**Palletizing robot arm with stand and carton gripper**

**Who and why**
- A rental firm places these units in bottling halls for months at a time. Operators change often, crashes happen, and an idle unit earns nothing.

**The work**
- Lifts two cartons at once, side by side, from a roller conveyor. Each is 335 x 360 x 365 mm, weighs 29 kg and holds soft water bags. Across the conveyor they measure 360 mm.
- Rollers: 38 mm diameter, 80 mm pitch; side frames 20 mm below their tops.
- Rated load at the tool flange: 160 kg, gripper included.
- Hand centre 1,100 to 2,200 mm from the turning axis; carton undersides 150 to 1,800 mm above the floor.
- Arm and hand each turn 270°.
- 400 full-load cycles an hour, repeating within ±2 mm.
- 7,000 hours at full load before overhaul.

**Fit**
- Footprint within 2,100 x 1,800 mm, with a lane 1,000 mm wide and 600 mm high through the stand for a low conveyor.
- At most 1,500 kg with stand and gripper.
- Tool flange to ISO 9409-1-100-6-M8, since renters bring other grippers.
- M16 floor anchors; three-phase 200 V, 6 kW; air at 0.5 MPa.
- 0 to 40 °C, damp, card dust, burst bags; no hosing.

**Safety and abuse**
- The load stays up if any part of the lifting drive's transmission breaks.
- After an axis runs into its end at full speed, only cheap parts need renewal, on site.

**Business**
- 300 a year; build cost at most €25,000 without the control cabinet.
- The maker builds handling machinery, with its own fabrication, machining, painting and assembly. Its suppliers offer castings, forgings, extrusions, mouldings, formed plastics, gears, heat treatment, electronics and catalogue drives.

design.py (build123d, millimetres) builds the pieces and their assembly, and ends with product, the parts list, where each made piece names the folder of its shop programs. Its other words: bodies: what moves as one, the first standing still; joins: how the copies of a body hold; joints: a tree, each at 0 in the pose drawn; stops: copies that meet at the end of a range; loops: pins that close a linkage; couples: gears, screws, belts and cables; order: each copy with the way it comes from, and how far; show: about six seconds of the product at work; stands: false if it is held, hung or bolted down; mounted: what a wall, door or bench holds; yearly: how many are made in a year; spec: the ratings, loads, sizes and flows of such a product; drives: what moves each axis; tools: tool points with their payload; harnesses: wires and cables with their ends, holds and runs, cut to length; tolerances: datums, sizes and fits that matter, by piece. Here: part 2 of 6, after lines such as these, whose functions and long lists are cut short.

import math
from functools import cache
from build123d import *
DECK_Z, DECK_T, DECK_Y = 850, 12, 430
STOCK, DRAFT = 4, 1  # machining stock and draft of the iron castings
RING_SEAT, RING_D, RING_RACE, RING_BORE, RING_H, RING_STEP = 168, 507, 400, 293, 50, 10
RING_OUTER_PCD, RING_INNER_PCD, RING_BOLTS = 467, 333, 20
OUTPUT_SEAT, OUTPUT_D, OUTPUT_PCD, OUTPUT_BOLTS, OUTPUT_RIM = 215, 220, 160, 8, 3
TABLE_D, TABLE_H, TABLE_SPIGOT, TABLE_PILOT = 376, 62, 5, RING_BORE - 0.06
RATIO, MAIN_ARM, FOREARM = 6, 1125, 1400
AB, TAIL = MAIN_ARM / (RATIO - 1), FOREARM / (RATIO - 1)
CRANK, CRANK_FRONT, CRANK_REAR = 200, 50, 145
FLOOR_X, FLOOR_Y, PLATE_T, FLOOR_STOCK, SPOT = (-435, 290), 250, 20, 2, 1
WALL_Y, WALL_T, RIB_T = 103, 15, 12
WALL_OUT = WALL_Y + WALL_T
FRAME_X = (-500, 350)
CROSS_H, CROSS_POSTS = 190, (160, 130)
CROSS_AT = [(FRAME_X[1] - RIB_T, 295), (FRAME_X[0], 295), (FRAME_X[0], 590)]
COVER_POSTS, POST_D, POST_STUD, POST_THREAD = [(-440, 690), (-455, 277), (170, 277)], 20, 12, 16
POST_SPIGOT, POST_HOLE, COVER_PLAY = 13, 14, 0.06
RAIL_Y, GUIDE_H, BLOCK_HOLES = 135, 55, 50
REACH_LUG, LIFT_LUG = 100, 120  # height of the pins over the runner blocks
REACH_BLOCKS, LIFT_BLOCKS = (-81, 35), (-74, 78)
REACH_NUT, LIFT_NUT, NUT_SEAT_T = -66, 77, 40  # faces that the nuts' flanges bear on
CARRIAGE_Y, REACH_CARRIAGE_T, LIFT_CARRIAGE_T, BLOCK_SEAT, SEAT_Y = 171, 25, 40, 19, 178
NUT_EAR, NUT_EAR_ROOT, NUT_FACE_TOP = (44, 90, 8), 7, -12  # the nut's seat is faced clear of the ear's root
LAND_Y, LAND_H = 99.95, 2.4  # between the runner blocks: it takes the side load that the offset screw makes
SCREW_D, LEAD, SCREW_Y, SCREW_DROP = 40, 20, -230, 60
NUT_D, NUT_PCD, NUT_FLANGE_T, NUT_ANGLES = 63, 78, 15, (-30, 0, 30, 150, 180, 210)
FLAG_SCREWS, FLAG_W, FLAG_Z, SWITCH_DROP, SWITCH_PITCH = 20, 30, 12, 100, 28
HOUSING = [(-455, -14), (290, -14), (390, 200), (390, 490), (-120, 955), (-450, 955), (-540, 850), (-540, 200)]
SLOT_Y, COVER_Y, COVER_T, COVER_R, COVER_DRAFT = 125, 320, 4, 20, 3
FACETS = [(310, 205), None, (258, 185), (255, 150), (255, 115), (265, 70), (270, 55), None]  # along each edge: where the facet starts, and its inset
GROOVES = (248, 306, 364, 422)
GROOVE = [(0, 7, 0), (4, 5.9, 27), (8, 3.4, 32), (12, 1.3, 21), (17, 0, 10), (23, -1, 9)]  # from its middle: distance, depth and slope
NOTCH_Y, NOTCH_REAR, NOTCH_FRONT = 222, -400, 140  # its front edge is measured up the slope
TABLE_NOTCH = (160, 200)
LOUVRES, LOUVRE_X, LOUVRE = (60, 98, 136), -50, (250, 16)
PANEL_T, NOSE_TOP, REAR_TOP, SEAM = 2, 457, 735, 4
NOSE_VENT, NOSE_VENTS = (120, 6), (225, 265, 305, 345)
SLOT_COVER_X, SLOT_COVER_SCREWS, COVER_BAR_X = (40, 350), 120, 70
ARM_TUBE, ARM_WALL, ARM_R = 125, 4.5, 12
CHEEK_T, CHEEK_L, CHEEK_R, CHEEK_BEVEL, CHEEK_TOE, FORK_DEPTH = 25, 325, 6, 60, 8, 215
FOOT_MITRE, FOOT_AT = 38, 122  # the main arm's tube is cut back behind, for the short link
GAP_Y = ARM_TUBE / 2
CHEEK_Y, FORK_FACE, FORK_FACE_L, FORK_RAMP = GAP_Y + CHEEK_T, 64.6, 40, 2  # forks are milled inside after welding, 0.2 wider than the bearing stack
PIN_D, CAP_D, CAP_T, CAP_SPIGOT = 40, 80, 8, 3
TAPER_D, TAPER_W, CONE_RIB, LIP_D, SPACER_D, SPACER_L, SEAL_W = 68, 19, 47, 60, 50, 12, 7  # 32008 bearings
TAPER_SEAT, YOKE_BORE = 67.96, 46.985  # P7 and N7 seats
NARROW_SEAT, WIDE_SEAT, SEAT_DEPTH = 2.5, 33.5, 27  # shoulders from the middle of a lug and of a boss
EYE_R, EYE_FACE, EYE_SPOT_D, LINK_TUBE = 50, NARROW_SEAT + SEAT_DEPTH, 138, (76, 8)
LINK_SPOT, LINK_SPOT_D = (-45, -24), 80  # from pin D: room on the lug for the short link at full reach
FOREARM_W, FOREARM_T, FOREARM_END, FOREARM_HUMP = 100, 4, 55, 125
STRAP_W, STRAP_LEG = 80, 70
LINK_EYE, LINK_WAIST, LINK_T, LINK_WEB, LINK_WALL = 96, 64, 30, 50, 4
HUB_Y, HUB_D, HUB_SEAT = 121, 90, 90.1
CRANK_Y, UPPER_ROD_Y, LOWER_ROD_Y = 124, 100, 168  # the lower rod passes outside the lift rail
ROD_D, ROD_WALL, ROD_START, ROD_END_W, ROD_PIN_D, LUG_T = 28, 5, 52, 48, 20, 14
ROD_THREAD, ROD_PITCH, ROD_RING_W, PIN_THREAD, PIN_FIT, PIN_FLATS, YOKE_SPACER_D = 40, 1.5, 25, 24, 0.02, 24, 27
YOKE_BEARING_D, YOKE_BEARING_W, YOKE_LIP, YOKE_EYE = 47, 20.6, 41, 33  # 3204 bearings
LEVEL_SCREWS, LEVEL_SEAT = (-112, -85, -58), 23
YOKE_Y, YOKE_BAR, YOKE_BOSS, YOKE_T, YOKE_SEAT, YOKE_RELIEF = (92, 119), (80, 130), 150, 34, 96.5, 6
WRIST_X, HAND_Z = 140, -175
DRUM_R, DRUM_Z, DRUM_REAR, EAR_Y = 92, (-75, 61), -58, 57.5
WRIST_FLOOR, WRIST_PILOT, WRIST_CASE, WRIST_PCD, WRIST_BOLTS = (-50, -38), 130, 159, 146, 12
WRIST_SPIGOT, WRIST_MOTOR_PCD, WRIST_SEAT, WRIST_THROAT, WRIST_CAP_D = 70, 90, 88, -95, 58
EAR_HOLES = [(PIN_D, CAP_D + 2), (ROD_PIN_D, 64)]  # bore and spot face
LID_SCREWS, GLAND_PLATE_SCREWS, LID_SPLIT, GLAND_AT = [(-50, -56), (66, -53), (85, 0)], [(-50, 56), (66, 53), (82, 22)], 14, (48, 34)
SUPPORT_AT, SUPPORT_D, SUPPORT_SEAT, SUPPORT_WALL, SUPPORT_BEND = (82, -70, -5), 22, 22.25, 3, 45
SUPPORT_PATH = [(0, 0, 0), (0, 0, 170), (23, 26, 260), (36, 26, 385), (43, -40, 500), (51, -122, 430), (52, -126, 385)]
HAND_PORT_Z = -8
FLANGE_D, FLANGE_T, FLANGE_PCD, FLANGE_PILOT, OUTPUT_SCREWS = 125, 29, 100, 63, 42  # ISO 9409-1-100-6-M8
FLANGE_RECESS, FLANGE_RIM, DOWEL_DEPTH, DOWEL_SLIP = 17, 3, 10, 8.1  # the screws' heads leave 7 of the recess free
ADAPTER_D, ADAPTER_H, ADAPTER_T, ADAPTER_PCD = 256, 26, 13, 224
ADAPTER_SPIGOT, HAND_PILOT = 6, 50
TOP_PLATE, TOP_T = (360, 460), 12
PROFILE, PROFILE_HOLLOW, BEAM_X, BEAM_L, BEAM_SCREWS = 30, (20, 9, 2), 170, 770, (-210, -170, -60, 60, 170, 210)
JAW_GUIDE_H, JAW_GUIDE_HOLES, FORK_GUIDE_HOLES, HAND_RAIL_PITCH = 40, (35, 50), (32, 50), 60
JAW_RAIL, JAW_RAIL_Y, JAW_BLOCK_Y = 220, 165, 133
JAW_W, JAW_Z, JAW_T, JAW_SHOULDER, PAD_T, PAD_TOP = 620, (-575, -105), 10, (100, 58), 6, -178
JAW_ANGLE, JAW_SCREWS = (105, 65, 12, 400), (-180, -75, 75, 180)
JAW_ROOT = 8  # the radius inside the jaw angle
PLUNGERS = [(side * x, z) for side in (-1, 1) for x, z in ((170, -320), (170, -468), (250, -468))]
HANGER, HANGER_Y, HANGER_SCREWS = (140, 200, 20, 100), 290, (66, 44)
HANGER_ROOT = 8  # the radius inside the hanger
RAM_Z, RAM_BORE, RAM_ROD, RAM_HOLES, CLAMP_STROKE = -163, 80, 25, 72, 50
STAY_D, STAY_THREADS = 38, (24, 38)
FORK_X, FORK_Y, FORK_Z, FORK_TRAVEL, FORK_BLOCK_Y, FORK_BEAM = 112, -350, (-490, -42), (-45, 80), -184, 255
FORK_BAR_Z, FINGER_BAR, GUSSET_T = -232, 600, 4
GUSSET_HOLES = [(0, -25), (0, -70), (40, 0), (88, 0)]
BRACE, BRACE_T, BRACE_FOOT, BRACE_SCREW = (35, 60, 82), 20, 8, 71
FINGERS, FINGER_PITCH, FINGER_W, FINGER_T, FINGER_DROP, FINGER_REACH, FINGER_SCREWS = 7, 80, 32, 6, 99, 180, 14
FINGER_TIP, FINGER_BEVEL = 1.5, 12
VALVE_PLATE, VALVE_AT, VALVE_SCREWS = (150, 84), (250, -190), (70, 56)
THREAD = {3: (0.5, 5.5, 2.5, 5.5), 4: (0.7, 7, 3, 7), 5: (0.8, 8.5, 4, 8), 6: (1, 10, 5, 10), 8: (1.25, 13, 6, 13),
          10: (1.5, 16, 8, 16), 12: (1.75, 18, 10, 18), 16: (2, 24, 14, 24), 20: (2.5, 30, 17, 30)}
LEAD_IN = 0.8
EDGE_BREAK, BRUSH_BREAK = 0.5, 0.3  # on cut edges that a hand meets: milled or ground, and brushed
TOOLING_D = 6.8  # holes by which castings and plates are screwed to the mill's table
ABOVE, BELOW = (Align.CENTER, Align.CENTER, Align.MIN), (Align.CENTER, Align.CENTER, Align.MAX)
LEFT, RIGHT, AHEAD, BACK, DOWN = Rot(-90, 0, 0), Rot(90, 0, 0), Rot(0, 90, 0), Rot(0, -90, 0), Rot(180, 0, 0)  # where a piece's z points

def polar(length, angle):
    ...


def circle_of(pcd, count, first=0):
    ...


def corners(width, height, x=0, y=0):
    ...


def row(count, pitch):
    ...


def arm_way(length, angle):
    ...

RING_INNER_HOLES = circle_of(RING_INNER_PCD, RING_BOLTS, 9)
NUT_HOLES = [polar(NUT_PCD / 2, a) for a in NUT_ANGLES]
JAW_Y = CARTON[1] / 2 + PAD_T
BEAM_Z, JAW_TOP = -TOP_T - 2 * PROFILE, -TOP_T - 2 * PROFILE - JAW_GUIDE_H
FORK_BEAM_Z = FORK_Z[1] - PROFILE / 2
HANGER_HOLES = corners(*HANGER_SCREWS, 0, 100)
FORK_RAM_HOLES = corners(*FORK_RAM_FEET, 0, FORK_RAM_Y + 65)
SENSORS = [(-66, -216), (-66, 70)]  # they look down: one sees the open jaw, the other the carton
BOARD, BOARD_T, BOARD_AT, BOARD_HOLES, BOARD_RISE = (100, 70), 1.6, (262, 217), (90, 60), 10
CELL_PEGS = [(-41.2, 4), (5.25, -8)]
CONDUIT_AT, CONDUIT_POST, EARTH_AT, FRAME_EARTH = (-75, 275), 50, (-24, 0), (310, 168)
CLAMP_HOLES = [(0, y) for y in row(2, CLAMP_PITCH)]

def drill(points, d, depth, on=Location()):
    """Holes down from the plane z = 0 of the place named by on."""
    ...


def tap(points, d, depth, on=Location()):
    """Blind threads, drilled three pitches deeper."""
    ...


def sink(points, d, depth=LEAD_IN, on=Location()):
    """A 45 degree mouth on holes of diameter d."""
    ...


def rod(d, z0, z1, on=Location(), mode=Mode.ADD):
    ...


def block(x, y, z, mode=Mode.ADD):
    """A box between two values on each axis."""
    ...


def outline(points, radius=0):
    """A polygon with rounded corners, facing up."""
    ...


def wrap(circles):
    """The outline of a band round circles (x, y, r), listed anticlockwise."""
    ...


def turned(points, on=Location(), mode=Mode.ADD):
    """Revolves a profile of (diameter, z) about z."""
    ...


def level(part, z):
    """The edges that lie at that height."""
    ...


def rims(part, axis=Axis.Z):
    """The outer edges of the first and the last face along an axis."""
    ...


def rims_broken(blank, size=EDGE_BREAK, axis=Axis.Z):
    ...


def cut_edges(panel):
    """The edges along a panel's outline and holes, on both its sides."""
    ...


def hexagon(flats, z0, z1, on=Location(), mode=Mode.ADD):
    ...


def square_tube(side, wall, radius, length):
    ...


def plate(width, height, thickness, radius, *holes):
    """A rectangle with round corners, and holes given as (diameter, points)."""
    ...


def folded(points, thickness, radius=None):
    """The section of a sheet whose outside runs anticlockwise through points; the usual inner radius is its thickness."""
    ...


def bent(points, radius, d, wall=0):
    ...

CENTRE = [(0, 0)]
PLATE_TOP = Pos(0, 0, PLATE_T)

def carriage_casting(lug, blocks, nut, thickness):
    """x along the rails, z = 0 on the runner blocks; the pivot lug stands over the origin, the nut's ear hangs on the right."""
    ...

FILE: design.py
def block_holes(blocks):
    return [p for x in blocks for y in (RAIL_Y, -RAIL_Y) for p in corners(BLOCK_HOLES, BLOCK_HOLES, x, y)]


def nut_face(nut):
    """On the carriage: z points out of the face that the nut's flange bears on."""
    return Pos(nut, SCREW_Y, -SCREW_DROP) * (AHEAD if nut > 0 else BACK)


def flag_face(blocks):
    return Pos(blocks[1], CARRIAGE_Y, FLAG_Z) * LEFT


def carriage_tooling(blocks):
    return corners(80, 150, blocks[1])


FLAG_HOLES = [(x, 0) for x in row(2, FLAG_SCREWS)]


def carriage(lug, blocks, nut, thickness):
    casting = carriage_casting(lug, blocks, nut, thickness)
    with BuildPart() as part:
        add(casting)
        block((-200, 200), (-SEAT_Y, SEAT_Y), (-10, -LAND_H), Mode.SUBTRACT)
        for side in (-1, 1):
            block((-200, 200), (side * LAND_Y, side * SEAT_Y), (-10, 0), Mode.SUBTRACT)
        block((-200, 200), (CARRIAGE_Y, 180), (-10, thickness), Mode.SUBTRACT)
        block((nut, nut + math.copysign(20, nut)), (-290, -180), (-120, NUT_FACE_TOP), Mode.SUBTRACT)
        drill(block_holes(blocks), 9, thickness, Pos(0, 0, thickness))
        drill(carriage_tooling(blocks), TOOLING_D, thickness + LAND_H, Pos(0, 0, thickness))
        drill(block_holes(blocks), 15, thickness - BLOCK_SEAT, Pos(0, 0, thickness))
        for side in (LEFT, RIGHT):
            face = Pos(0, 0, lug) * side * Pos(0, 0, EYE_FACE)
            drill(CENTRE, EYE_SPOT_D, 10, face * Pos(0, 0, 10))
            drill(CENTRE, LIP_D, EYE_FACE, face)
            drill(CENTRE, TAPER_SEAT, SEAT_DEPTH, face)
            sink(CENTRE, TAPER_SEAT, on=face)
        tap(CENTRE, 8, 8, Pos(0, 0, lug + EYE_R))
        drill(CENTRE, 4, EYE_R / 2, Pos(0, 0, lug + EYE_R))  # grease enters between the two cups
        drill(CENTRE, NUT_D, 50, nut_face(nut))
        tap(NUT_HOLES, 8, 20, nut_face(nut))
        tap(FLAG_HOLES, 5, 10, flag_face(blocks))
    return part.part


LEVEL_HOLES, LEVEL_LANE = [(x, CRANK_Y + PLATE_T / 2) for x in LEVEL_SCREWS], (CRANK_Y - 8, CRANK_Y + PLATE_T + 1)


def make_reach_carriage():
    plain = carriage(REACH_LUG, REACH_BLOCKS, REACH_NUT, REACH_CARRIAGE_T)
    with BuildPart() as part:
        add(plain)
        block((-200, 200), LEVEL_LANE, (LEVEL_SEAT, 40), Mode.SUBTRACT)
        drill(LEVEL_HOLES, 11, REACH_CARRIAGE_T, Pos(0, 0, REACH_CARRIAGE_T))
        drill(LEVEL_HOLES, 18, 11, Pos(0, 0, 11))
        for side in (LEFT, RIGHT):
            rod(LINK_SPOT_D, EYE_FACE, EYE_FACE + 10, Pos(LINK_SPOT[0], 0, REACH_LUG + LINK_SPOT[1]) * side, Mode.SUBTRACT)
    return part.part


def make_lift_carriage():
    return carriage(LIFT_LUG, LIFT_BLOCKS, LIFT_NUT, LIFT_CARRIAGE_T)


def make_switch_flag():
    """Passes 4 in front of the inductive switches; its slots set where they trip."""
    half = [(20, -10), (20, 10), (FLAG_W / 2, 24), (FLAG_W / 2, FLAG_Z + SWITCH_DROP + 12)]
    shape = outline(half + [(-x, y) for x, y in half[::-1]], 4)
    with BuildPart() as part:
        with BuildSketch():
            add(shape)
            with Locations(*FLAG_HOLES):
                SlotCenterToCenter(6, 5.5, mode=Mode.SUBTRACT)
        extrude(amount=3)
    return part.part


# ---------------------------------------------------------------- housing

def cover_planes():
    """A point and the outward normal of each flat of the left cover."""
    planes = [(Vector(0, COVER_Y, 0), Vector(0, 1, 0))]
    lean = math.tan(math.radians(COVER_DRAFT))
    for (x0, z0), (x1, z1), facet in zip(HOUSING, [*HOUSING[1:], HOUSING[0]], FACETS):
        out, rim = Vector(z1 - z0, 0, x0 - x1).normalized(), Vector(x0, SLOT_Y, z0)
        planes.append((rim, (out + Vector(0, lean, 0)).normalized()))
        if facet:
            start, inset = facet
            planes.append((rim + (Vector(0, 1, 0) - out * lean) * (start - SLOT_Y), (out + Vector(0, inset / (COVER_Y - start), 0)).normalized()))
    return planes


@cache
def cover_body(under):
    """The left cover as a solid that reaches past its rim, its skin moved in by under."""
    with BuildPart() as core:
        block((-700, 600), (SLOT_Y - 40, 400), (-100, 1100))
        for point, normal in cover_planes():
            split(bisect_by=Plane(point - normal * COVER_R, z_dir=normal), keep=Keep.BOTTOM)
    flank = [Vector(dz, COVER_R - depth) + polar(under, slope - 90) for dz, depth, slope in GROOVE]
    profile, half, grooves = [(-p.X, p.Y) for p in flank[:0:-1]] + [(p.X, p.Y) for p in flank], flank[-1].X, []
    for z in GROOVES:
        waist = section(core.part, Plane.XY.offset(z)).face().outer_wire()
        with BuildPart() as groove:
            block((-700, 600), (0, 400), (z - half, z + half))
            add(Solid.make_loft([Pos(0, 0, dz) * waist.offset_2d(r) for dz, r in profile]), mode=Mode.SUBTRACT)
        grooves.append(groove.part)
    with BuildPart() as part:
        add(core.part)
        offset(amount=COVER_R - under, kind=Kind.ARC)
        add(grooves, mode=Mode.SUBTRACT)
    return part.part


@cache
def cover_shell():
    outer, inner = cover_body(0), cover_body(COVER_T)
    with BuildPart() as part:
        add(outer)
        split(bisect_by=Plane.XZ.offset(-SLOT_Y), keep=Keep.BOTTOM)
        add(inner, mode=Mode.SUBTRACT)
        block((-TABLE_NOTCH[0], TABLE_NOTCH[0]), (0, TABLE_NOTCH[1]), (-30, 10), Mode.SUBTRACT)
        with BuildSketch(Plane.XZ.offset(-COVER_Y)):
            with Locations(*[(LOUVRE_X, z) for z in LOUVRES]):
                SlotOverall(*LOUVRE)
            with Locations(*COVER_POSTS):
                Circle(POST_HOLE / 2)
        extrude(amount=30, mode=Mode.SUBTRACT)
    return part.part


SLOPE = (Vector(HOUSING[4]) - Vector(HOUSING[3])).normalized()
NOTCH_AT, SLOPE_OUT = Vector(HOUSING[3]) + SLOPE * NOTCH_FRONT, SLOPE.rotate(Axis.Z, -90)
NOTCH = [(p.X, p.Y) for p in (NOTCH_AT - SLOPE_OUT * 60, NOTCH_AT + SLOPE_OUT * 60)] + [(HOUSING[4][0], 1000), (NOTCH_REAR, 1000), (NOTCH_REAR, 800)]


def make_left_cover():
    shell = cover_shell()
    with BuildPart() as part:
        add(shell)
        extrude(Plane.XZ * outline(NOTCH), -NOTCH_Y, mode=Mode.SUBTRACT)  # the lower levelling rod swings here
    return part.part


def make_right_cover():
    shell = cover_shell()
    with BuildPart() as part:
        add(shell)
        mirror(about=Plane.XZ, mode=Mode.REPLACE)
    return part.part


NOSE = [HOUSING[1], HOUSING[2], (HOUSING[2][0], NOSE_TOP), (HOUSING[2][0] - 16, NOSE_TOP)]
REAR = [(HOUSING[7][0] + 16, REAR_TOP), (HOUSING[7][0], REAR_TOP), HOUSING[7], HOUSING[0]]
NOSE_SCREWS = corners(*CROSS_POSTS, 0, CROSS_AT[0][1])
REAR_SCREWS = NOSE_SCREWS + corners(*CROSS_POSTS, 0, CROSS_AT[2][1])[1::2]


def make_nose_panel():
    (x0, z0), (x1, z1) = NOSE[:2]
    chin = Plane(((x0 + x1) / 2, 0, (z0 + z1) / 2), x_dir=(0, 1, 0), z_dir=(z1 - z0, 0, x0 - x1))
    with BuildPart() as part:
        extrude(Plane.XZ.offset(SLOT_Y - 0.5) * folded(NOSE, PANEL_T), 2 * SLOT_Y - 0.5 - SEAM, dir=(0, 1, 0))
        with BuildSketch(chin):
            with Locations((0, 15)), GridLocations(1, 32, 1, 5):
                SlotOverall(*NOSE_VENT)
        extrude(amount=-PANEL_T, mode=Mode.SUBTRACT)
        with BuildSketch(Plane.YZ.offset(x1)):
            with Locations(*[(0, z) for z in NOSE_VENTS]):
                SlotOverall(*NOSE_VENT)
        extrude(amount=-PANEL_T, mode=Mode.SUBTRACT)
        drill(NOSE_SCREWS, 9, PANEL_T, Plane.YZ.offset(x1).location)
        chamfer(cut_edges(part), BRUSH_BREAK)
    return part.part


def make_rear_panel():
    inside = Plane.YZ.offset(REAR[1][0] + PANEL_T)
    with BuildPart() as part:
        extrude(Plane.XZ.offset(SLOT_Y - 0.5) * folded(REAR, PANEL_T), 2 * SLOT_Y - 0.5 - SEAM, dir=(0, 1, 0))
        with BuildSketch(inside):
            with Locations(*[(0, z) for z in GROOVES]):
                SlotOverall(120, 10)  # the waist's grooves run on as vents
        extrude(amount=-PANEL_T, mode=Mode.SUBTRACT)
        drill(REAR_SCREWS, 9, PANEL_T, inside.location)
        chamfer(cut_edges(part), BRUSH_BREAK)
    return part.part


SLOT_COVER = [(SLOT_COVER_X[1], PANEL_T), (SLOT_COVER_X[0], PANEL_T), (SLOT_COVER_X[0], -16)]
SLOT_COVER_HOLES = [(FRAME_X[1] - RIB_T / 2, y) for y in row(2, SLOT_COVER_SCREWS)]


def make_slot_cover():
    """Lies between the reach rails and keeps dirt off the swing drive."""
    with BuildPart() as part:
        extrude(Plane.XZ * folded(SLOT_COVER, PANEL_T), WALL_Y - 2, both=True)
        drill(SLOT_COVER_HOLES, 5.5, PANEL_T, Pos(0, 0, PANEL_T))
        drill(CLAMP_HOLES, 10, PANEL_T, Pos(COVER_BAR_X, 0, PANEL_T))
    return part.part


def post(length, spigot=0):
    """An M10 stud at the foot, an M8 thread in the head"""
    head = [(POST_SPIGOT, length), (POST_SPIGOT, length + spigot)] if spigot else []
    with BuildPart() as part:
        turned([(0, -POST_STUD), (8, -POST_STUD), (10, 1 - POST_STUD), (10, -2.5), (7.8, -2.5), (7.8, 0), (POST_D, 0), (POST_D, length - 0.5), (POST_D - 1, length), *head, (0, length + spigot)])
        tap(CENTRE, 8, POST_THREAD, Pos(0, 0, length + spigot))
        drill(CENTRE, 5, POST_D, Pos(0, 0, 8) * LEFT * Pos(0, 0, POST_D / 2))  # for a tommy bar
    return part.part


def make_cover_post():
    """Its spigot keeps the screw from crushing the cover."""
    return post(COVER_Y - COVER_T - WALL_OUT, COVER_T + COVER_PLAY)


def make_conduit_post():
    return post(CONDUIT_POST)


def make_panel_post():
    return post(HOUSING[2][0] - PANEL_T - FRAME_X[1])


# ---------------------------------------------------------------- arms

def make_main_arm_tube():
    tube = square_tube(ARM_TUBE, ARM_WALL, ARM_R, MAIN_ARM - FORK_DEPTH)
    with BuildPart() as part:
        add(tube)
        split(bisect_by=Plane(Pos(0, 0, FOOT_AT) * Rot(0, FOOT_MITRE, 0)), keep=Keep.TOP)
    return part.part


def make_rear_arm_tube():
    return rims_broken(square_tube(ARM_TUBE, ARM_WALL, ARM_R, MAIN_ARM - 2 * FORK_DEPTH))


def cheek(pins):
    """One side of an arm's fork: a round end about the first pin, and a bevel where it is welded to the tube."""
    length = pins[-1] + CHEEK_L
    with BuildPart() as part:
        with BuildSketch():
            SlotCenterPoint((length / 2, 0), (length, 0), ARM_TUBE)
        extrude(amount=CHEEK_T)
        fillet(part.edges().group_by(Axis.Z)[-1], CHEEK_R)
        split(bisect_by=Plane((length, 0, CHEEK_TOE), z_dir=(1, 0, math.tan(math.radians(CHEEK_BEVEL)))), keep=Keep.BOTTOM)
        split(bisect_by=Plane.YZ.offset(length), keep=Keep.BOTTOM)
        block((-ARM_TUBE, pins[-1] + FORK_FACE_L), row(2, 2 * ARM_TUBE), (0, FORK_FACE - GAP_Y), Mode.SUBTRACT)
        chamfer((level(part, 0) + level(part, FORK_FACE - GAP_Y)).filter_by(Axis.Y, reverse=True), EDGE_BREAK)
        split(bisect_by=Plane((-GAP_Y, 0, FORK_FACE - GAP_Y + FORK_RAMP), z_dir=(1, 0, math.tan(math.radians(CHEEK_BEVEL)))), keep=Keep.TOP)  # leads the bearing stack in
        drill([(x, 0) for x in pins], PIN_D, CHEEK_T, Pos(0, 0, CHEEK_T))
        sink([(x, 0) for x in pins], PIN_D, on=Pos(0, 0, CHEEK_T))
    return part.part


def make_arm_cheek():
    return cheek([0])


def make_long_cheek():
    return cheek([0, AB])


def forearm_edges():
    """The three bend lines of a forearm half, anticlockwise round its web; origin at pin C."""
    end, hump = FOREARM_END - 2 * FOREARM_T, Vector(TAIL, FOREARM_HUMP - 2 * FOREARM_T)
    tail, tip = Vector(0, 0), Vector(TAIL + FOREARM, 0)
    touch = [centre + (hump - centre).normalized().rotate(Axis.Z, way * math.degrees(math.acos(end / (hump - centre).length))) * end for centre, way in ((tip, -1), (tail, 1))]
    return [(tail - (0, end), tip - (0, end)), (touch[0], hump), (hump, touch[1])]


FOREARM_PINS, BOSS_SPIGOT = [(0, 0), (TAIL, 0), (TAIL + FOREARM, 0)], 78


def forearm_web():
    with BuildSketch() as sketch:
        (a, b), (c, d), (_, e) = forearm_edges()
        with BuildLine():
            Line(a, b)
            TangentArc(b, c, tangent=b - a)
            Polyline(c, d, e)
            TangentArc(e, a, tangent=e - d)
        make_face()
    return sketch.sketch


@cache
def forearm_flange(length):
    """Along z, with its bend and a strip of the web."""
    t = FOREARM_T
    with BuildPart() as part:
        extrude(folded([(-t / 2, 0), (2 * t, 0), (2 * t, FOREARM_W / 2)], t), length, dir=(0, 0, 1))
        chamfer(rims(part), BRUSH_BREAK)
    return part.part


def make_forearm_left():
    """A tapered channel; two are welded along the middle of the forearm, and across the hump onto the strap."""
    t = FOREARM_T
    with BuildPart() as part:
        extrude(forearm_web(), t, dir=(0, 0, 1))
        chamfer(rims(part), BRUSH_BREAK)
        for a, b in forearm_edges():
            along = (b - a).normalized()
            add(Plane(b, x_dir=along.cross(Vector(0, 0, 1)), z_dir=-along) * forearm_flange((b - a).length))
        drill(FOREARM_PINS, BOSS_SPIGOT + 0.4, t, Pos(0, 0, t))
    return part.part


def make_forearm_right():
    left = make_forearm_left()
    with BuildPart() as part:
        add(left)
        mirror(about=Plane.XZ, mode=Mode.REPLACE)
    return part.part


def strap_path():
    """Along the inside of the top flange, from ahead of the hump to behind it."""
    _, (front, hump), (_, rear) = forearm_edges()
    ways = [(p - hump).normalized() for p in (front, rear)]
    ridge = hump - (ways[0] + ways[1]).normalized() * (FOREARM_T / math.sin(math.radians(ways[0].get_angle(ways[1]) / 2)))
    return [(p.X, p.Y) for p in (ridge + ways[0] * STRAP_LEG, ridge, ridge + ways[1] * STRAP_LEG)]


def make_forearm_strap():
    """Backs the butt weld between the top flanges, and carries their pull over the hump"""
    with BuildPart() as part:
        extrude(Plane.XZ * folded(strap_path(), FOREARM_T), STRAP_W / 2, both=True)
    return part.part


def bearing_bore(seat):
    """The inside of a boss for two opposed taper bearings and their seals, from +z to -z."""
    half = [(TAPER_SEAT + 2 * LEAD_IN, seat + SEAT_DEPTH), (TAPER_SEAT, seat + SEAT_DEPTH - LEAD_IN), (TAPER_SEAT, seat), (LIP_D, seat)]
    return half + [(d, -z) for d, z in half[::-1]]


def make_forearm_boss():
    inside, d = FOREARM_W / 2 - FOREARM_T, 2 * (FOREARM_END - FOREARM_T) - 0.4
    half = [(d, inside - 3), (d - 6, inside), (BOSS_SPIGOT, inside), (BOSS_SPIGOT, WIDE_SEAT + SEAT_DEPTH)]
    with BuildPart() as part:
        turned([(d, -z) for d, z in half[::-1]] + half + bearing_bore(WIDE_SEAT))
    return part.part


def make_short_link_side():
    eyes, top = [(0, 0), (TAIL, 0)], Pos(0, 0, LINK_T)
    with BuildPart() as part:
        with BuildSketch() as sketch:
            Rectangle(TAIL, LINK_WAIST, align=(Align.MIN, Align.CENTER))
            with Locations(*eyes):
                Circle(LINK_EYE / 2)
            fillet(sketch.vertices().filter_by(lambda v: abs(v.Y) > 1), 40)
        extrude(amount=LINK_T)
        drill(eyes, LIP_D, LINK_T, top)
        drill(eyes, TAPER_SEAT, SEAT_DEPTH, top)
        sink(eyes, TAPER_SEAT, on=top)
    return part.part


LINK_Y = WIDE_SEAT + SEAT_DEPTH - LINK_T


def make_short_link_web():
    return square_tube(LINK_WEB, LINK_WALL, 2 * LINK_WALL, 2 * LINK_Y)


def make_short_link_tube():
    """Welded between the sides at pin B, it shuts the two bearings into one greased room"""
    d, wall = LINK_TUBE
    with BuildPart() as part:
        rod(d, -LINK_Y, LINK_Y)
        rod(d - 2 * wall, -LINK_Y, LINK_Y, mode=Mode.SUBTRACT)
        rod(8, 0, d, BACK, Mode.SUBTRACT)
    return part.part


PIN_END = CHEEK_Y - CAP_SPIGOT - 1
HUB_END = HUB_Y + WIDE_SEAT


def pivot_pin(left):
    d = PIN_D - PIN_FIT
    with BuildPart() as part:
        turned([(0, -PIN_END), (d - 2, -PIN_END), (d, 2 - PIN_END), (d, left - 2), (d - 2, left), (0, left)])
        tap(CENTRE, 12, PIN_THREAD, Pos(0, 0, left))
        tap(CENTRE, 12, PIN_THREAD, Pos(0, 0, -PIN_END) * DOWN)
    return part.part


def make_pivot_pin():
    return pivot_pin(PIN_END)


def make_elbow_pin():
    return pivot_pin(HUB_END - CAP_SPIGOT - 1)


def make_pivot_cap():
    """Its screw draws cheeks, spacers and inner rings together into one solid stack."""
    with BuildPart() as part:
        turned([(13.5, -CAP_SPIGOT), (PIN_D - 1.2, -CAP_SPIGOT), (PIN_D - 0.2, 0.5 - CAP_SPIGOT), (PIN_D - 0.2, 0), (CAP_D, 0), (CAP_D, CAP_T - 2), (CAP_D - 4, CAP_T), (26.9, CAP_T), (13.5, CAP_T - 6.7)])
    return part.part

def sleeve(outer, inner, length):
    with BuildPart() as part:
        turned([(inner, 0), (outer, 0), (outer, length), (inner, length)])
        chamfer(part.edges().filter_by(GeomType.CIRCLE), 0.5)
    return part.part


def make_pivot_spacer():
    return sleeve(SPACER_D, PIN_D + 0.1, SPACER_L)


def make_inner_spacer():
    return sleeve(CONE_RIB - 1, PIN_D + 0.1, SPACER_L)


def make_seal_sleeve():
    """Pressed into the short link at pin D, it runs in the carriage's seal, so that all four bearings share one greased room"""
    collar, length = LINK_T - SEAT_DEPTH, SPACER_L - 1
    with BuildPart() as part:
        turned([(CONE_RIB, 0), (LIP_D + 0.05, 0), (LIP_D + 0.05, collar - 0.4), (LIP_D - 0.75, collar), (SPACER_D, collar), (SPACER_D, length - 0.8), (SPACER_D - 1, length), (CONE_RIB, length)])
    return part.part


def make_preload_ring():
    """Lies between two cones; it is faced to suit at assembly, and so sets their preload."""
    return sleeve(CONE_RIB, PIN_D + 0.1, 2 * NARROW_SEAT)


def make_preload_sleeve():
    return sleeve(CONE_RIB, PIN_D + 0.1, 2 * WIDE_SEAT)


def make_long_spacer():
    return sleeve(SPACER_D, PIN_D + 0.1, WIDE_SEAT + SPACER_L - NARROW_SEAT)


# ---------------------------------------------------------------- levelling linkage

CRANK_PINS = [polar(CRANK, CRANK_FRONT), polar(CRANK, CRANK_REAR)]


def make_crank_plate():
    middle = Vector(polar(CRANK / 2, (CRANK_FRONT + CRANK_REAR) / 2))
    with BuildPart() as part:
        extrude(wrap([(0, 0, 61), (*CRANK_PINS[0], 28), (*CRANK_PINS[1], 28)]), PLATE_T, dir=(0, 0, 1))
        window = [middle + (Vector(p) - middle) * 0.42 for p in CENTRE + CRANK_PINS]
        extrude(outline([(p.X, p.Y + 12) for p in window], 12), PLATE_T, mode=Mode.SUBTRACT)
        chamfer(level(part, 0) + level(part, PLATE_T), EDGE_BREAK)
        drill(CENTRE, HUB_SEAT, PLATE_T, PLATE_TOP)
        drill(CRANK_PINS, ROD_PIN_D, PLATE_T, PLATE_TOP)
    return part.part


def make_crank_hub():
    half = NARROW_SEAT + SEAT_DEPTH
    with BuildPart() as part:
        turned([(HUB_D - 3, -half), (HUB_D, 1.5 - half), (HUB_D, half - 1.5), (HUB_D - 3, half)] + bearing_bore(NARROW_SEAT))
    return part.part


LUG_W, LUG_FOOT = 45, (42, 72)


def make_clevis_lug():
    """Welded to the crank, it makes a fork for a rod end."""
    with BuildPart() as part:
        block((0, LUG_FOOT[1]), (-LUG_W / 2, LUG_W / 2), (0, ROD_END_W + LUG_T))
        rod(LUG_W, 0, ROD_END_W + LUG_T)
        block((-LUG_W, LUG_FOOT[0]), (-LUG_W, LUG_W), (0, ROD_END_W), Mode.SUBTRACT)
        drill(CENTRE, ROD_PIN_D, LUG_T, Pos(0, 0, ROD_END_W + LUG_T))
    return part.part


def make_level_bracket():
    """Stands on the reach carriage and holds the foot of the lower rod; origin at pin D."""
    (x, y), seat = CRANK_PINS[1], LEVEL_SEAT - REACH_LUG
    with BuildPart() as part:
        extrude(outline([(-128, seat), (-42, seat), (-48, seat + 45), (x + 24, y + 26), (x - 14, y + 28), (x - 30, y), (-128, seat + 60)], 6), PLATE_T)
        drill([(x, y)], ROD_PIN_D, PLATE_T, PLATE_TOP)
        tap([(k, 0) for k in LEVEL_SCREWS], 10, 22, Pos(0, seat, PLATE_T / 2) * RIGHT)
    return part.part


def levelling_rod(length, fine_ends):
    """Tapped M20 x 1.5 for a rod end, and M20 for the yoke's stud."""
    ends = [DOWN, Pos(0, 0, length)]
    with BuildPart() as part:
        rod(ROD_D, 0, length)
        drill(CENTRE, ROD_D - 2 * ROD_WALL, length, Pos(0, 0, length))
        for end in ends:
            drill(CENTRE, 20, ROD_THREAD, end)
        for end in ends[:fine_ends]:
            drill(CENTRE, 20 - ROD_PITCH, ROD_THREAD + 8, end)
    return part.part


def make_lower_rod():
    return levelling_rod(MAIN_ARM - 2 * ROD_START, 2)


def make_upper_rod():
    """Turned between its two pitches it grows 1 a turn, which levels the wrist."""
    return levelling_rod(FOREARM - ROD_START - YOKE_BOSS - 20, 1)


def rod_pin(grip):
    """A fitted bolt with a flat head and an M16 end."""
    d, tip = ROD_PIN_D - PIN_FIT, -grip - 21
    with BuildPart() as part:
        turned([(0, 5), (25, 5), (27, 4), (27, 0), (d, 0), (d, 5 - grip), (d - 2, 4 - grip), (13.4, 4 - grip), (13.4, -grip), (16, -grip), (16, tip + 1.5), (13, tip), (0, tip)])
        for y in row(2, PIN_FLATS):
            block((-20, 20), (y, 2 * y), (0, 5), Mode.SUBTRACT)  # spanner flats
    return part.part


CRANK_GRIP, LEVEL_GRIP, YOKE_GRIP = PLATE_T + ROD_END_W + LUG_T, PLATE_T + ROD_END_W, YOKE_SEAT + YOKE_BEARING_W - FORK_FACE


def make_crank_pin():
    return rod_pin(CRANK_GRIP)


def make_level_pin():
    return rod_pin(LEVEL_GRIP)


def make_yoke_pin():
    return rod_pin(YOKE_GRIP)


def make_rod_spacer():
    return sleeve(YOKE_SPACER_D, ROD_PIN_D + 0.1, (ROD_END_W - ROD_RING_W) / 2)


def make_yoke_spacer():
    return sleeve(YOKE_SPACER_D, ROD_PIN_D + 0.1, YOKE_SEAT - CHEEK_Y)


@cache
def yoke_casting():
    """Origin between its eyes; the rod leaves toward -x from its left corner."""
    (inner, outer), (front, back) = YOKE_Y, YOKE_BAR
    with BuildPart() as part:
        with BuildSketch() as plan:
            Polygon((40, inner), (40, outer), (-YOKE_BOSS - 3, outer), (-YOKE_BOSS - 3, 78), (-back - 8, 20), (-back - 4, -outer),
                    (40, -outer), (40, -inner), (-front - 28, -inner), (-front, 20), (-front - 24, inner), align=None)
            for corner, radius in (((-back - 4, -outer), 50), ((-front - 28, -inner), 20), ((-front - 24, inner), 12), ((-back - 8, 20), 150), ((-front, 20), 90)):
                fillet(plan.vertices().sort_by_distance(corner)[0], radius)
        extrude(amount=YOKE_EYE + 2, taper=1.5)
        with BuildSketch(Plane.XZ) as side:
            Rectangle(YOKE_BOSS + 10, YOKE_T, align=(Align.MAX, Align.CENTER))
            Circle(YOKE_EYE)
            fillet(side.vertices().filter_by(lambda v: -40 < v.X < 0), 40)
        extrude(amount=130, both=True, mode=Mode.INTERSECT)
        mirror(about=Plane.XY)
        relief = outline([(-66, -1), (66, -1), (54, YOKE_RELIEF), (-54, YOKE_RELIEF)])  # the forearm passes here in the lowest poses
        extrude(Plane.YZ * Pos(0, -YOKE_T / 2) * relief, -YOKE_BOSS, mode=Mode.SUBTRACT)
    return part.part


YOKE_ROD_FACE = Pos(-YOKE_BOSS, UPPER_ROD_Y, 0) * BACK


def make_yoke():
    casting = yoke_casting()
    with BuildPart() as part:
        add(casting)
        split(bisect_by=Plane.YZ.offset(-YOKE_BOSS), keep=Keep.TOP)
        tap(CENTRE, 20, 35, YOKE_ROD_FACE)
        for side in (LEFT, RIGHT):
            drill(CENTRE, YOKE_LIP, 35, side * Pos(0, 0, 120))
            drill(CENTRE, YOKE_BORE, 120 - YOKE_SEAT, side * Pos(0, 0, 120))
    return part.part


# ---------------------------------------------------------------- wrist

WRIST_F = Vector(-WRIST_X, 0, 0)
WRIST_K = WRIST_F + arm_way(CRANK, CRANK_FRONT)
WRIST_HOLES = circle_of(WRIST_PCD, WRIST_BOLTS, 15)
HAND_PORT = Pos(DRUM_R - 3, 0, HAND_PORT_Z) * AHEAD
SUPPORT_SCREW = Pos(*SUPPORT_AT[:2], 25) * AHEAD


def wrist_room():
    with BuildSketch() as sketch:
        Circle(79)
        with Locations((25, 0)):
            Rectangle(150, 108, mode=Mode.INTERSECT)
        fillet(sketch.vertices().filter_by(lambda v: abs(v.Y) > 1), 12)
    return sketch.sketch


WRIST_PAD, WRIST_CHUCK, WRIST_TOP, GREASE_PORTS = DRUM_Z[0] - 6, 148, DRUM_Z[1] + 2, [(0, -58), (-88, -38)]


@cache
def wrist_core():
    with BuildPart() as part:
        extrude(Pos(0, 0, WRIST_TOP) * DOWN * wrist_room(), WRIST_TOP - WRIST_FLOOR[1] - 2, taper=1.2)
        fillet(level(part, WRIST_FLOOR[1] + 2), 3)
        turned([(0, WRIST_PAD), (WRIST_PILOT - 6, WRIST_PAD), (WRIST_PILOT - 8, WRIST_FLOOR[0] - 3), (WRIST_SPIGOT - 6, WRIST_FLOOR[0] - 3), (WRIST_SPIGOT - 8, 0), (0, 0)])
    return part.part


@cache
def wrist_casting():
    """A drum for the motor between two ears, parted at the height of pin F."""
    low, high, room = DRUM_Z[0] + 8, WRIST_TOP, wrist_core()
    with BuildPart() as part:
        with BuildSketch():
            SlotCenterPoint((-120, 0), (0, 0), 2 * DRUM_R)
        extrude(amount=185, taper=DRAFT)
        turned([(0, 0), (44, 0), (41, -low + 2), (0, -low + 2)], Pos(SUPPORT_AT[:2]))
        mirror(about=Plane.XY)
        ears = wrap([(WRIST_F.X, 0, 52), (-76, low + 20, 20), (50, low + 20, 20), (WRIST_K.X, WRIST_K.Z, 26)])
        with BuildSketch(Plane.XZ) as side:
            add(ears)
            with Locations((35, (low + high) / 2)):
                Rectangle(190, high - low)
            fillet(side.vertices().sort_by_distance((40, high))[0], 14)
        extrude(amount=130, both=True, mode=Mode.INTERSECT)
        with BuildPart(mode=Mode.SUBTRACT):
            extrude(Plane.XZ * outline([(-220, low), (-80, low), (-81.5, 0), (DRUM_REAR, high), (130, high), (130, 200), (-220, 200)]), 80, both=True)
            extrude(Plane.YZ * outline([(EAR_Y + 1.4, low), (EAR_Y, 0), (EAR_Y + 3.6, 200), (-EAR_Y - 3.6, 200), (-EAR_Y, 0), (-EAR_Y - 1.4, low)]), 250, both=True, mode=Mode.INTERSECT)
        turned([(0, DRUM_Z[0] - 2), (WRIST_CASE - 1, DRUM_Z[0] - 2), (WRIST_CASE, low + 2), (0, low + 2)])
        turned([(0, WRIST_PAD), (WRIST_CHUCK - 0.5, WRIST_PAD), (WRIST_CHUCK, DRUM_Z[0]), (0, DRUM_Z[0])])  # holds it on the mill, and is then cut off
        add(room, mode=Mode.SUBTRACT)
    return part.part


def make_wrist_body():
    casting = wrist_casting()
    bottom, top = Pos(0, 0, DRUM_Z[0]) * DOWN, Pos(0, 0, DRUM_Z[1])
    with BuildPart() as part:
        add(casting)
        split(bisect_by=Plane.XY.offset(DRUM_Z[0]), keep=Keep.TOP)
        block((-220, 130), (-FORK_FACE, FORK_FACE), (DRUM_Z[1], 200), Mode.SUBTRACT)
        block((-220, WRIST_THROAT), (-FORK_FACE, FORK_FACE), (-100, 200), Mode.SUBTRACT)
        for side in (LEFT, RIGHT):
            for centre, (d, seat) in zip((WRIST_F, WRIST_K), EAR_HOLES):
                face = Pos(centre) * side * Pos(0, 0, CHEEK_Y)
                drill(CENTRE, d, 30, face)
                drill(CENTRE, seat, 10, face * Pos(0, 0, 10))
        drill(CENTRE, WRIST_PILOT, WRIST_FLOOR[0] - DRUM_Z[0], bottom)
        sink(CENTRE, WRIST_PILOT, on=bottom)
        drill(CENTRE, WRIST_SPIGOT, 45, bottom)
        tap(WRIST_HOLES, 6, 14, bottom)
        with BuildSketch(Plane.XY.offset(WRIST_FLOOR[1])):
            RectangleRounded(WRIST_SEAT, WRIST_SEAT, 11)
        extrude(amount=5, mode=Mode.SUBTRACT)
        drill(circle_of(WRIST_MOTOR_PCD, 4, 45), 6, 15, Pos(0, 0, WRIST_FLOOR[1]))
        drill(GREASE_PORTS, TOOLING_D, 2 * DRUM_R, RIGHT * Pos(0, 0, DRUM_R))  # the rear hole is for tooling
        for side in (LEFT, RIGHT):
            drill(CENTRE, 8, 14, Pos(0, 0, GREASE_PORTS[0][1]) * side * Pos(0, 0, DRUM_R))
        tap(LID_SCREWS + GLAND_PLATE_SCREWS, 4, 10, top)
        drill([SUPPORT_AT[:2]], SUPPORT_SEAT, 80, Pos(0, 0, SUPPORT_AT[2] + 80))
        drill(CENTRE, 8, 20, SUPPORT_SCREW * Pos(0, 0, 25))
        drill(CENTRE, 40, 10, HAND_PORT * Pos(0, 0, 10))
        drill(CENTRE, 24, 16, HAND_PORT)
    return part.part


def drum_cover(y0, y1, *holes):
    """A strip of the drum's top, cut round the motor's end; holes are given as (diameter, points)."""
    with BuildPart() as part:
        with BuildSketch() as sketch:
            SlotCenterPoint((-50, 0), (0, 0), 2 * DRUM_R - 2)
            with Locations((DRUM_REAR + 1, y0)):
                Rectangle(200, y1 - y0, align=(Align.MIN, Align.MIN), mode=Mode.INTERSECT)
            fillet(sketch.vertices().filter_by(lambda v: abs(v.Y) > 1), 3)
            Circle(WRIST_CAP_D / 2 + 0.5, mode=Mode.SUBTRACT)
        extrude(amount=PANEL_T)
        for d, points in holes:
            drill(points, d, PANEL_T, Pos(0, 0, PANEL_T))
    return part.part


def make_wrist_lid():
    """Comes off by itself, and lays the plugs bare."""
    return drum_cover(-GAP_Y, LID_SPLIT - 0.5, (4.5, LID_SCREWS))


def make_gland_plate():
    return drum_cover(LID_SPLIT, GAP_Y, (4.5, GLAND_PLATE_SCREWS), (25.5, [GLAND_AT]))


def make_hose_support():
    return bent(SUPPORT_PATH, SUPPORT_BEND, SUPPORT_D, SUPPORT_WALL)


FLANGE_HOLES, FLANGE_DOWEL, HAND_DOWEL = circle_of(FLANGE_PCD, 6, 30), [(FLANGE_PCD / 2, 0)], [(0, ADAPTER_PCD / 2)]


def make_tool_flange():
    """Its lower face, at z = 0, is ISO 9409-1-100-6-M8."""
    with BuildPart() as part:
        top = FLANGE_T + FLANGE_RIM
        turned([(0, FLANGE_RECESS), (FLANGE_PILOT, FLANGE_RECESS), (FLANGE_PILOT, 1), (FLANGE_PILOT + 2, 0), (FLANGE_D - 4, 0), (FLANGE_D, 2), (FLANGE_D, top - 1), (FLANGE_D - 2, top),
                (101, top), (100, top - 0.5), (100, FLANGE_T), (0, FLANGE_T)])
        drill(circle_of(OUTPUT_SCREWS, 6), 11, FLANGE_T, Pos(0, 0, FLANGE_T))
        tap(FLANGE_HOLES, 8, 14, DOWN)
        drill(FLANGE_DOWEL, 8, DOWEL_DEPTH, DOWN)
    return part.part


def make_hand_adapter():
    """A spigot and a dowel on each face, so the gripper goes back on one way only."""
    upper, lower, top = FLANGE_PILOT - 0.04, HAND_PILOT - 0.04, Pos(0, 0, ADAPTER_H)
    low, high = -ADAPTER_SPIGOT, ADAPTER_H + ADAPTER_SPIGOT
    with BuildPart() as part:
        turned([(0, low), (lower - 2, low), (lower, low + 1), (lower, 0), (ADAPTER_D, 0), (ADAPTER_D, ADAPTER_T - 2), (ADAPTER_D - 4, ADAPTER_T), (190, ADAPTER_T), (135, ADAPTER_H - 2), (FLANGE_D, ADAPTER_H),
                (upper, ADAPTER_H), (upper, high - 1), (upper - 2, high), (0, high)])
        drill(FLANGE_HOLES, 9, ADAPTER_H, top)
        drill(FLANGE_HOLES, 15, ADAPTER_T, DOWN)
        drill(FLANGE_DOWEL + HAND_DOWEL, DOWEL_SLIP, ADAPTER_H, top)
        drill(circle_of(ADAPTER_PCD, 8, 22.5), 9, ADAPTER_H, top)
    return part.part


# ---------------------------------------------------------------- gripper

FORK_BLOCK_HOLES = [p for x in (-FORK_X, FORK_X) for p in corners(*FORK_GUIDE_HOLES, x, FORK_BLOCK_Y)]
BEAM_HOLES = [(x, y) for x in (-BEAM_X, BEAM_X) for y in BEAM_SCREWS]
SENSOR_HOLES = [(x + k, y) for x, y in SENSORS for k in (-10, 10)]
HAND_TIES = [(145, 110, -75), (-12, -208, 15)]  # x, y, heading


def make_top_plate():
    hangers = [(x, side * (HANGER_Y - y)) for x, y in HANGER_HOLES for side in (-1, 1)]
    return rims_broken(plate(*TOP_PLATE, TOP_T, 5, (8, circle_of(ADAPTER_PCD, 8, 22.5) + hangers + HAND_DOWEL), (6.6, BEAM_HOLES), (5.5, FORK_BLOCK_HOLES),
                             (5, FORK_RAM_HOLES + [(x, y) for x, y, _ in HAND_TIES]), (4, SENSOR_HOLES), (HAND_PILOT, CENTRE)))


def slotted_section(cells):
    """A T-slot profile, 30 wide and 30 a cell high, with 8 mm slots."""
    half = PROFILE / 2
    slot = outline([(half + 1, -4), (half + 1, 4), (half - 2.5, 4), (half - 2.5, 8), (half - 5, 8), (6, 4), (6, -4), (half - 5, -8), (half - 2.5, -8), (half - 2.5, -4)])
    middles = row(cells, PROFILE)
    with BuildSketch() as sketch:
        RectangleRounded(PROFILE, cells * PROFILE, 2)
        with Locations(*[Pos(0, y) * Rot(0, 0, a) for y in middles for a in (0, 180)], Pos(0, middles[-1]) * Rot(0, 0, 90), Pos(0, middles[0]) * Rot(0, 0, -90)):
            add(slot, mode=Mode.SUBTRACT)
        if cells == 2:
            RectangleRounded(*PROFILE_HOLLOW, mode=Mode.SUBTRACT)
    return sketch.sketch


def slotted_bar(length, across=(), upright=(), ends=()):
    """Along z. across and upright: (diameter, z) of holes through its core along x and y; ends: z of the ends that are tapped M6."""
    with BuildPart() as part:
        extrude(slotted_section(1), length)
        chamfer(rims(part), BRUSH_BREAK)
        for holes, turn in ((across, AHEAD), (upright, LEFT)):
            for d, z in holes:
                drill(CENTRE, d, PROFILE, Pos(0, 0, z) * turn * Pos(0, 0, PROFILE / 2))
        for z in ends:
            tap(CENTRE, 6, 18, Pos(0, 0, z) if z else DOWN)
    return part.part


HAND_RAIL_HOLES = row(4, HAND_RAIL_PITCH)


def make_hand_beam():
    with BuildPart() as part:
        extrude(slotted_section(2), BEAM_L / 2, both=True)
        drill([(0, z) for z in BEAM_SCREWS], 6, PROFILE, LEFT * Pos(0, 0, PROFILE))
        drill([(0, side * JAW_RAIL_Y + z) for side in (-1, 1) for z in HAND_RAIL_HOLES], 6, PROFILE, RIGHT * Pos(0, 0, PROFILE))
        drill(CENTRE, 5, PROFILE, RIGHT * Pos(0, 0, PROFILE))
    return part.part


FORK_RAIL_Y = FORK_Y + PROFILE / 2 + 23 + JAW_RAIL / 2
UPRIGHT = FORK_Z[1] - FORK_Z[0]


def make_fork_beam():
    start = FORK_Y + PROFILE / 2
    return slotted_bar(FORK_BEAM, across=[(6.6, x - PROFILE / 2) for x, _ in GUSSET_HOLES[2:]] + [(6.6, FORK_BEAM - PROFILE / 2)],
                       upright=[(5, FORK_RAIL_Y - start + z) for z in HAND_RAIL_HOLES])


def make_fork_upright():
    return slotted_bar(UPRIGHT, across=[(6.6, FORK_BEAM_Z + z - FORK_Z[0]) for _, z in GUSSET_HOLES[:2]] + [(6.6, FORK_BAR_Z - FORK_Z[0]), (6, BRACE_SCREW)], ends=[0])


def make_fork_crossbar():
    length = 2 * FORK_X - PROFILE
    return slotted_bar(length, upright=[(6.6, length / 2)], ends=[0, length])


def make_tine_bar():
    return slotted_bar(FINGER_BAR, across=[(d, FINGER_BAR / 2 + side * x) for d, x in ((6.6, FORK_X), (6, FORK_X - PROFILE / 2 - BRACE_SCREW)) for side in (-1, 1)],
                       upright=[(6, FINGER_BAR / 2 + x + k) for x in FINGER_X for k in row(2, FINGER_SCREWS)])


FINGER_X = row(FINGERS, FINGER_PITCH)


def make_fork_gusset():
    with BuildPart() as part:
        extrude(outline([(-15, -90), (15, -90), (15, -38), (38, -15), (115, -15), (115, 14), (4, 14), (-15, -5)], 4), GUSSET_T)
        drill(GUSSET_HOLES, 6.6, GUSSET_T, Pos(0, 0, GUSSET_T))
    return part.part


BRACE_SEATS = [Pos(BRACE_SCREW, BRACE_FOOT, BRACE_T / 2) * LEFT, Pos(BRACE_FOOT, BRACE_SCREW, BRACE_T / 2) * AHEAD]


def make_fork_brace():
    """Stands across the corner between an upright and the tine bar."""
    inner, outer, tip = BRACE
    half = [(inner, 0), (tip, 0), (tip, BRACE_FOOT), (outer, BRACE_FOOT)]
    with BuildPart() as part:
        extrude(outline(half + [(y, x) for x, y in half[::-1]], 2), BRACE_T)
        for seat in BRACE_SEATS:
            drill(CENTRE, 6.6, BRACE_FOOT, seat)
    return part.part


FINGER_PATH, FINGER_BEND = [(0, 0), (0, -FINGER_DROP), (FINGER_REACH, -FINGER_DROP)], 10


def make_fork_tine():
    """Passes between the conveyor's rollers and under the carton"""
    with BuildPart() as part:
        extrude(Plane.XZ * folded(FINGER_PATH, FINGER_T, FINGER_BEND), FINGER_W / 2, both=True)
        drill([(0, y) for y in row(2, FINGER_SCREWS)], 7, FINGER_T, Pos(0, 0, -PROFILE / 2) * BACK)
        with Locations(Pos(FINGER_REACH, 0, FINGER_TIP - FINGER_DROP) * Rot(0, FINGER_BEVEL, 0)):
            Box(60, 2 * FINGER_W, 2 * FINGER_T, align=ABOVE, mode=Mode.SUBTRACT)  # the tip's lead-in
    return part.part


def angle_section(flat, drop, wall, root=0):
    legs = outline([(0, 0), (flat, 0), (flat, -wall), (wall, -wall), (wall, -drop), (0, -drop)])
    with BuildSketch() as sketch:
        add(legs)
        if root:
            fillet(sketch.vertices().sort_by_distance((wall, -wall))[0], root)
    return sketch.sketch


def angle_bar(flat, drop, wall, length, root=0):
    """Along x, its heel on the axis, one leg toward +y and one down."""
    with BuildPart() as part:
        extrude(Plane.YZ * angle_section(flat, drop, wall, root), length / 2, both=True)
    return part.part


JAW_BLOCK_HOLES = [p for x in (-BEAM_X, BEAM_X) for p in corners(*JAW_GUIDE_HOLES, x, JAW_Y - JAW_BLOCK_Y)]


def make_jaw_angle():
    bar = rims_broken(angle_bar(*JAW_ANGLE, JAW_ROOT), BRUSH_BREAK, Axis.X)
    with BuildPart() as part:
        add(bar)
        drill(JAW_BLOCK_HOLES, 6.6, JAW_ANGLE[2])
        drill([(0, RAM_Z - JAW_TOP)], 13.5, JAW_ANGLE[2], RIGHT)
        drill([(x, RAM_Z - JAW_TOP) for x in JAW_SCREWS], 9, JAW_ANGLE[2], RIGHT)
    return part.part


def make_cylinder_hanger():
    bar = angle_bar(*HANGER, HANGER_ROOT)
    with BuildPart() as part:
        add(bar)
        drill(HANGER_HOLES, 9, HANGER[2])
        drill([(0, RAM_Z + TOP_T)], RAM_ROD + 1, HANGER[2], RIGHT)
        drill(corners(RAM_HOLES, RAM_HOLES, 0, RAM_Z + TOP_T), 11, HANGER[2], RIGHT)
    return part.part


def make_jaw_plate():
    (low, high), (cut, drop), half = JAW_Z, JAW_SHOULDER, JAW_W / 2
    with BuildPart() as part:
        extrude(outline([(-half, low), (half, low), (half, high - drop), (half - cut, high), (cut - half, high), (-half, high - drop)], 6), JAW_T)
        chamfer(rims(part), EDGE_BREAK)
        face = Pos(0, 0, JAW_T)
        drill([(x, RAM_Z) for x in JAW_SCREWS], 8, JAW_T, face)
        drill([(0, RAM_Z)], 13.5, JAW_T, face)
        drill(PLUNGERS, 16, JAW_T, face)
    return part.part


PAD_Z = (PAD_TOP + JAW_Z[0] + 3) / 2


def make_jaw_pad():
    return plate(JAW_W - 6, 2 * (PAD_TOP - PAD_Z), PAD_T, 8, (14, [(x, z - PAD_Z) for x, z in PLUNGERS]))


def make_jaw_stay():
    """Sets the far jaw for the carton's width"""
    length = HANGER_Y - HANGER[2] - JAW_Y - JAW_T
    spigot, end = RAM_ROD + 0.8, length + HANGER[2] - 1
    with BuildPart() as part:
        turned([(0, 0), (STAY_D - 1, 0), (STAY_D, 0.5), (STAY_D, length), (spigot, length), (spigot, end - 1), (spigot - 2, end), (0, end)])
        tap(CENTRE, 12, STAY_THREADS[0], DOWN)
        tap(CENTRE, 12, STAY_THREADS[1], Pos(0, 0, end))
    return part.part


VALVE_PLATE_X = BEAM_X - 15 + VALVE_PLATE[0] / 2


def make_valve_plate():
    return plate(*VALVE_PLATE, 5, 5, (6.6, [(BEAM_X - VALVE_PLATE_X, y - VALVE_AT[1]) for y in BEAM_SCREWS[:2]]), (5.5, corners(*VALVE_SCREWS, VALVE_AT[0] - VALVE_PLATE_X)))


def make_junction_board():
    return plate(*BOARD, BOARD_T, 2, (3.2, corners(*BOARD_HOLES)), (2.65, CELL_PEGS))


# ---------------------------------------------------------------- standard parts

def shank(d, length):
    return [(d, 0), (d, 0.6 - length), (d - 1.2, -length), (0, -length)]


@cache
def cap_screw(d, length):
    _, head, key, _ = THREAD[d]
    with BuildPart() as part:
        turned([(0, d), (head - d / 6, d), (head, 0.9 * d), (head, 0)] + shank(d, length))
        hexagon(key, 0.45 * d, d, mode=Mode.SUBTRACT)
    return part.part


@cache
def button_screw(d, length):
    head, high, key = {4: (7.6, 2.2, 2.5), 5: (9.5, 2.75, 3), 6: (10.5, 3.3, 4), 8: (14, 4.4, 5)}[d]
    with BuildPart() as part:
        turned([(0, high), (0.45 * head, high), (0.9 * head, 0.4 * high), (head, 0.15 * high), (head, 0)] + shank(d, length))
        hexagon(key, 0.4 * high, high, mode=Mode.SUBTRACT)
    return part.part


@cache
def sunk_screw(length):
    """ISO 10642 M12."""
    with BuildPart() as part:
        turned([(0, 0), (26.88, 0), (12, -7.44), (12, 1.2 - length), (9.6, -length), (0, -length)])
        hexagon(8, -5, 0, mode=Mode.SUBTRACT)
    return part.part


@cache
def hex_bolt(d, length):
    with BuildPart() as part:
        turned([(0, 0)] + shank(d, length))
        hexagon(THREAD[d][3], 0, 0.625 * d)
    return part.part


@cache
def nut(d, height, flats=None):
    with BuildPart() as part:
        hexagon(flats or THREAD[d][3], 0, height)
        rod(d, 0, height, mode=Mode.SUBTRACT)
    return part.part


@cache
def lock_nut(d, height, overall):
    with BuildPart() as part:
        hexagon(THREAD[d][3], 0, height)
        turned([(0, height), (0.94 * THREAD[d][3], height), (0.8 * THREAD[d][3], overall), (0, overall)])
        rod(d, 0, overall, mode=Mode.SUBTRACT)
    return part.part


@cache
def ring(bore, outer, height):
    with BuildPart() as part:
        turned([(bore, 0), (outer, 0), (outer, height), (bore, height)])
    return part.part


@cache
def stud(d, length):
    with BuildPart() as part:
        turned([(0, 0)] + shank(d, length))
    return part.part


def o_ring(bore, cord):
    with BuildPart() as part:
        Torus((bore + cord) / 2, cord / 2)
    return part.part


def dowel(d, length):
    with BuildPart() as part:
        rod(d, 0, length)
        chamfer(part.edges().filter_by(GeomType.CIRCLE), d / 10)
    return part.part


@cache
def revolved(*points):
    with BuildPart() as part:
        turned(list(points))
    return part.part


# ---------------------------------------------------------------- bought units

def ball_bearing(bore, race, outer, width):
    return ring(race + 0.06, outer, width), ring(bore, race, width)


def angular_bearing(bore, race, outer, width):
    """The outer ring, and the inner ring with the ball row drawn as a bead"""
    def ring_to(d, play):
        low, high, top = 0.25 * width - play / 2, 0.75 * width + play / 2, (race + outer) / 2 + play
        return revolved((d, 0), (race + play, 0), (race + play, low), (top, low), (top, high), (race + play, high), (race + play, width), (d, width))
    return ring_to(outer, 0.06), ring_to(bore, 0)


def taper_cup():
    return revolved((57, 0), (TAPER_D, 0), (TAPER_D, 14.5), (64, 14.5))


def taper_cone():
    return revolved((PIN_D, 0), (CONE_RIB, 0), (CONE_RIB, 1), (57.4, 1), (63.9, 14.5), (62, 16), (52, 17), (52, TAPER_W), (PIN_D, TAPER_W))


def lip_seal():
    return ring(SPACER_D, TAPER_D, SEAL_W)


def slewing_ring(outer):
    """One of the two rings; the ball row is drawn as a bead on the inner one"""
    with BuildPart() as part:
        if outer:
            add(ring(RING_RACE + 2, RING_D, RING_H))
            drill(circle_of(RING_OUTER_PCD, RING_BOLTS), 13.5, RING_H, Pos(0, 0, RING_H))
        else:
            add(Pos(0, 0, RING_STEP) * ring(RING_BORE, RING_RACE - 2, RING_H))
            drill(RING_INNER_HOLES, 12, 32, Pos(0, 0, RING_H + RING_STEP))
        reach, z = 24.1 if outer else 24, (RING_H + RING_STEP) / 2
        turned([(RING_RACE - 4, z - reach / 2), (RING_RACE + 8, z - reach / 2), (RING_RACE + reach, z - 5), (RING_RACE + reach, z + 5), (RING_RACE + 8, z + reach / 2), (RING_RACE - 4, z + reach / 2)],
               mode=Mode.SUBTRACT if outer else Mode.ADD)
    return part.part


TURRET_Z = DECK_Z + RING_SEAT + RING_H + RING_STEP + TABLE_H
OUTPUT_Z = DECK_Z + OUTPUT_SEAT - TURRET_Z
